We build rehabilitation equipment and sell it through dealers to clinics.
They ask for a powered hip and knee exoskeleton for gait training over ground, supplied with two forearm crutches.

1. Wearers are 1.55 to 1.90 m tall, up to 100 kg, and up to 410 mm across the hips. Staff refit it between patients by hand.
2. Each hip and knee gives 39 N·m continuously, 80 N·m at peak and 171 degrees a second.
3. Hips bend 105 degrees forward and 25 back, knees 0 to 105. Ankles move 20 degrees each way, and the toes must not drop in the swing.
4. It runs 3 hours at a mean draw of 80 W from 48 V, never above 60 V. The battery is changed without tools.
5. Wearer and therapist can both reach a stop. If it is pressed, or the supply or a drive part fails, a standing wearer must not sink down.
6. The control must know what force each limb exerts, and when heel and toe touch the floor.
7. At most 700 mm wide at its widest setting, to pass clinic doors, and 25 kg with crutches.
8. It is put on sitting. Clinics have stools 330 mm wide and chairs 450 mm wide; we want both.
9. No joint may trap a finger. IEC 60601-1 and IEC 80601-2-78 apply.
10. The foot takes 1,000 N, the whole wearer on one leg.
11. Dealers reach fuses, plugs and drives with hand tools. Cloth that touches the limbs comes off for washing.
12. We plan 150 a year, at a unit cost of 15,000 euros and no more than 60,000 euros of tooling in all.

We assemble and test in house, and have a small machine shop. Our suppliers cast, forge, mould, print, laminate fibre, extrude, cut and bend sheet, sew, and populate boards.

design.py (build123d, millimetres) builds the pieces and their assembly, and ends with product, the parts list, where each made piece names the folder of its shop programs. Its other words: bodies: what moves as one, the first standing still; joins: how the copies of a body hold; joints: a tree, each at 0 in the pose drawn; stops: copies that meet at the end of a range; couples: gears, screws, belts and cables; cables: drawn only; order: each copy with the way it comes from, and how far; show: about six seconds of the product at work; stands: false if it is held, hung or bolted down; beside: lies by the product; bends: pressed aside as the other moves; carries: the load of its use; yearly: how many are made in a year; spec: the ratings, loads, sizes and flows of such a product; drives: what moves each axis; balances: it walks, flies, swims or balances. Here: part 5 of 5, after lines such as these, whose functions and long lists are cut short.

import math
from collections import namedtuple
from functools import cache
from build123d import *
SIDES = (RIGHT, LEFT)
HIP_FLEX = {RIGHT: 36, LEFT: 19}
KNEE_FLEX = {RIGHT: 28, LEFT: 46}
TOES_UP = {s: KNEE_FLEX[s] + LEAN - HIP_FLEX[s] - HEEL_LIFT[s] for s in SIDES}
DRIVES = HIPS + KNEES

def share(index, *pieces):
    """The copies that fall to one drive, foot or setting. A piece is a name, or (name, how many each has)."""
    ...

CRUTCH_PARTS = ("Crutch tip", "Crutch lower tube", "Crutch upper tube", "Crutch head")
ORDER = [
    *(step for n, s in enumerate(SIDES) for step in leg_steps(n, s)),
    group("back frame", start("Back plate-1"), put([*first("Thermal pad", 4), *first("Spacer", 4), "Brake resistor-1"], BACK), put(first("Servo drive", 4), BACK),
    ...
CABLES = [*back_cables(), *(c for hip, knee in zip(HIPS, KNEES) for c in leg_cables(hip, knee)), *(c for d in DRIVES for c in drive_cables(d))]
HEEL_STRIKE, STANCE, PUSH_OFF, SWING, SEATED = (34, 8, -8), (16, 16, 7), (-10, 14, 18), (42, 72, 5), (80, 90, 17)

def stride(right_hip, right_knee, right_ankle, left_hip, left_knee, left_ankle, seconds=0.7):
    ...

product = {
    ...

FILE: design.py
    # Rated is the motor's 0.44 N m times 122.5, less 28% for belt and gear; peak is the reducer's. The crutches share the lift from a seat
    "drives": [{"joint": d.name, "by": share(d.index, "Motor stator", "Motor rotor"), "rated": 39, "peak": 80, "speed": 171, "brake": d.knee} for d in DRIVES],
    # Battery, 39 to 54.6 V: blade socket, two-core lead, 15 A fuse on the power board. The charge socket joins behind a 5 A fuse of its own.
    # Drive rail, 48 V, held to 12 A by the computer: through two 60 V DC relays in series, the second bridged by a PTC for precharge; a two-core lead to each servo drive.
    # From 57.5 V a chopper on the power board leads what the drives give back into the brake resistor.
    # Logic rail, 5 V, 2 A: 1 A fuse, main switch, step-down converter on the power board, lead to the computer, and a resettable fuse for each trunk and its servo drive.
    # Stop: each relay's coil hangs on its own contact of the stop button and its own enable. The computer stays on, and reads both contacts and the rail behind each relay.
    # Knee brakes, 48 V, 0.25 A: from the stop button's second contact by the trunk to the coil, and back to the brake output of that knee's servo drive. Springs set them
    # with the stop pressed, a drive at fault or off its rail, no supply or a trunk unplugged. The wearer then stands on locked knees and the crutches.
    # The hips have no brake: their servo drives stay alive on the logic rail, and at a stop short the windings. No contact lies in a motor's phases. There is no fan.
    # First CAN: computer, then from servo drive to servo drive. Second CAN: computer, power board, trunks, loops, sensor boards. The crutch buttons use radio.
    # Each motor, with its Hall sensors and encoder: its own servo drive (10 A peak), by its lane of the power board and a trunk through the conduit to the plug of that joint.
    # Each joint board (output encoder, limit switch): by the trunk to the same servo drive.
    # Strain gauges: to the converter of their sensor board. Heel and toe sensors: by the foot lead to the sensor board of the shank.
    "cables": CABLES,
    "order": ORDER,
    "show": [stride(*STANCE, *SWING), stride(*PUSH_OFF, *HEEL_STRIKE), stride(*SWING, *STANCE), stride(*HEEL_STRIKE, *PUSH_OFF), stride(*STANCE, *SWING),
             stride(*SEATED, *SEATED, 1.3), stride(*(a for s in SIDES for a in (HIP_FLEX[s], KNEE_FLEX[s], TOES_UP[s])), 1.3)],
    "balances": True,  # it walks, but the wearer keeps the balance, with the crutches
    "stands": False,  # it is worn; it is put on and parked sitting on a stool at most 360 wide, beside which the hip drives hang
    "beside": [copy for n in (0, 1) for copy in share(n, *CRUTCH_PARTS, "Grip end", "Step button")],
    "carries": [{"on": ["Insole-1"], "newtons": 1000}],  # a wearer of 100 kg on one foot
    "spec": {"grams": 22000, "volts": 48, "watts": 80, "run_hours": 3},
}
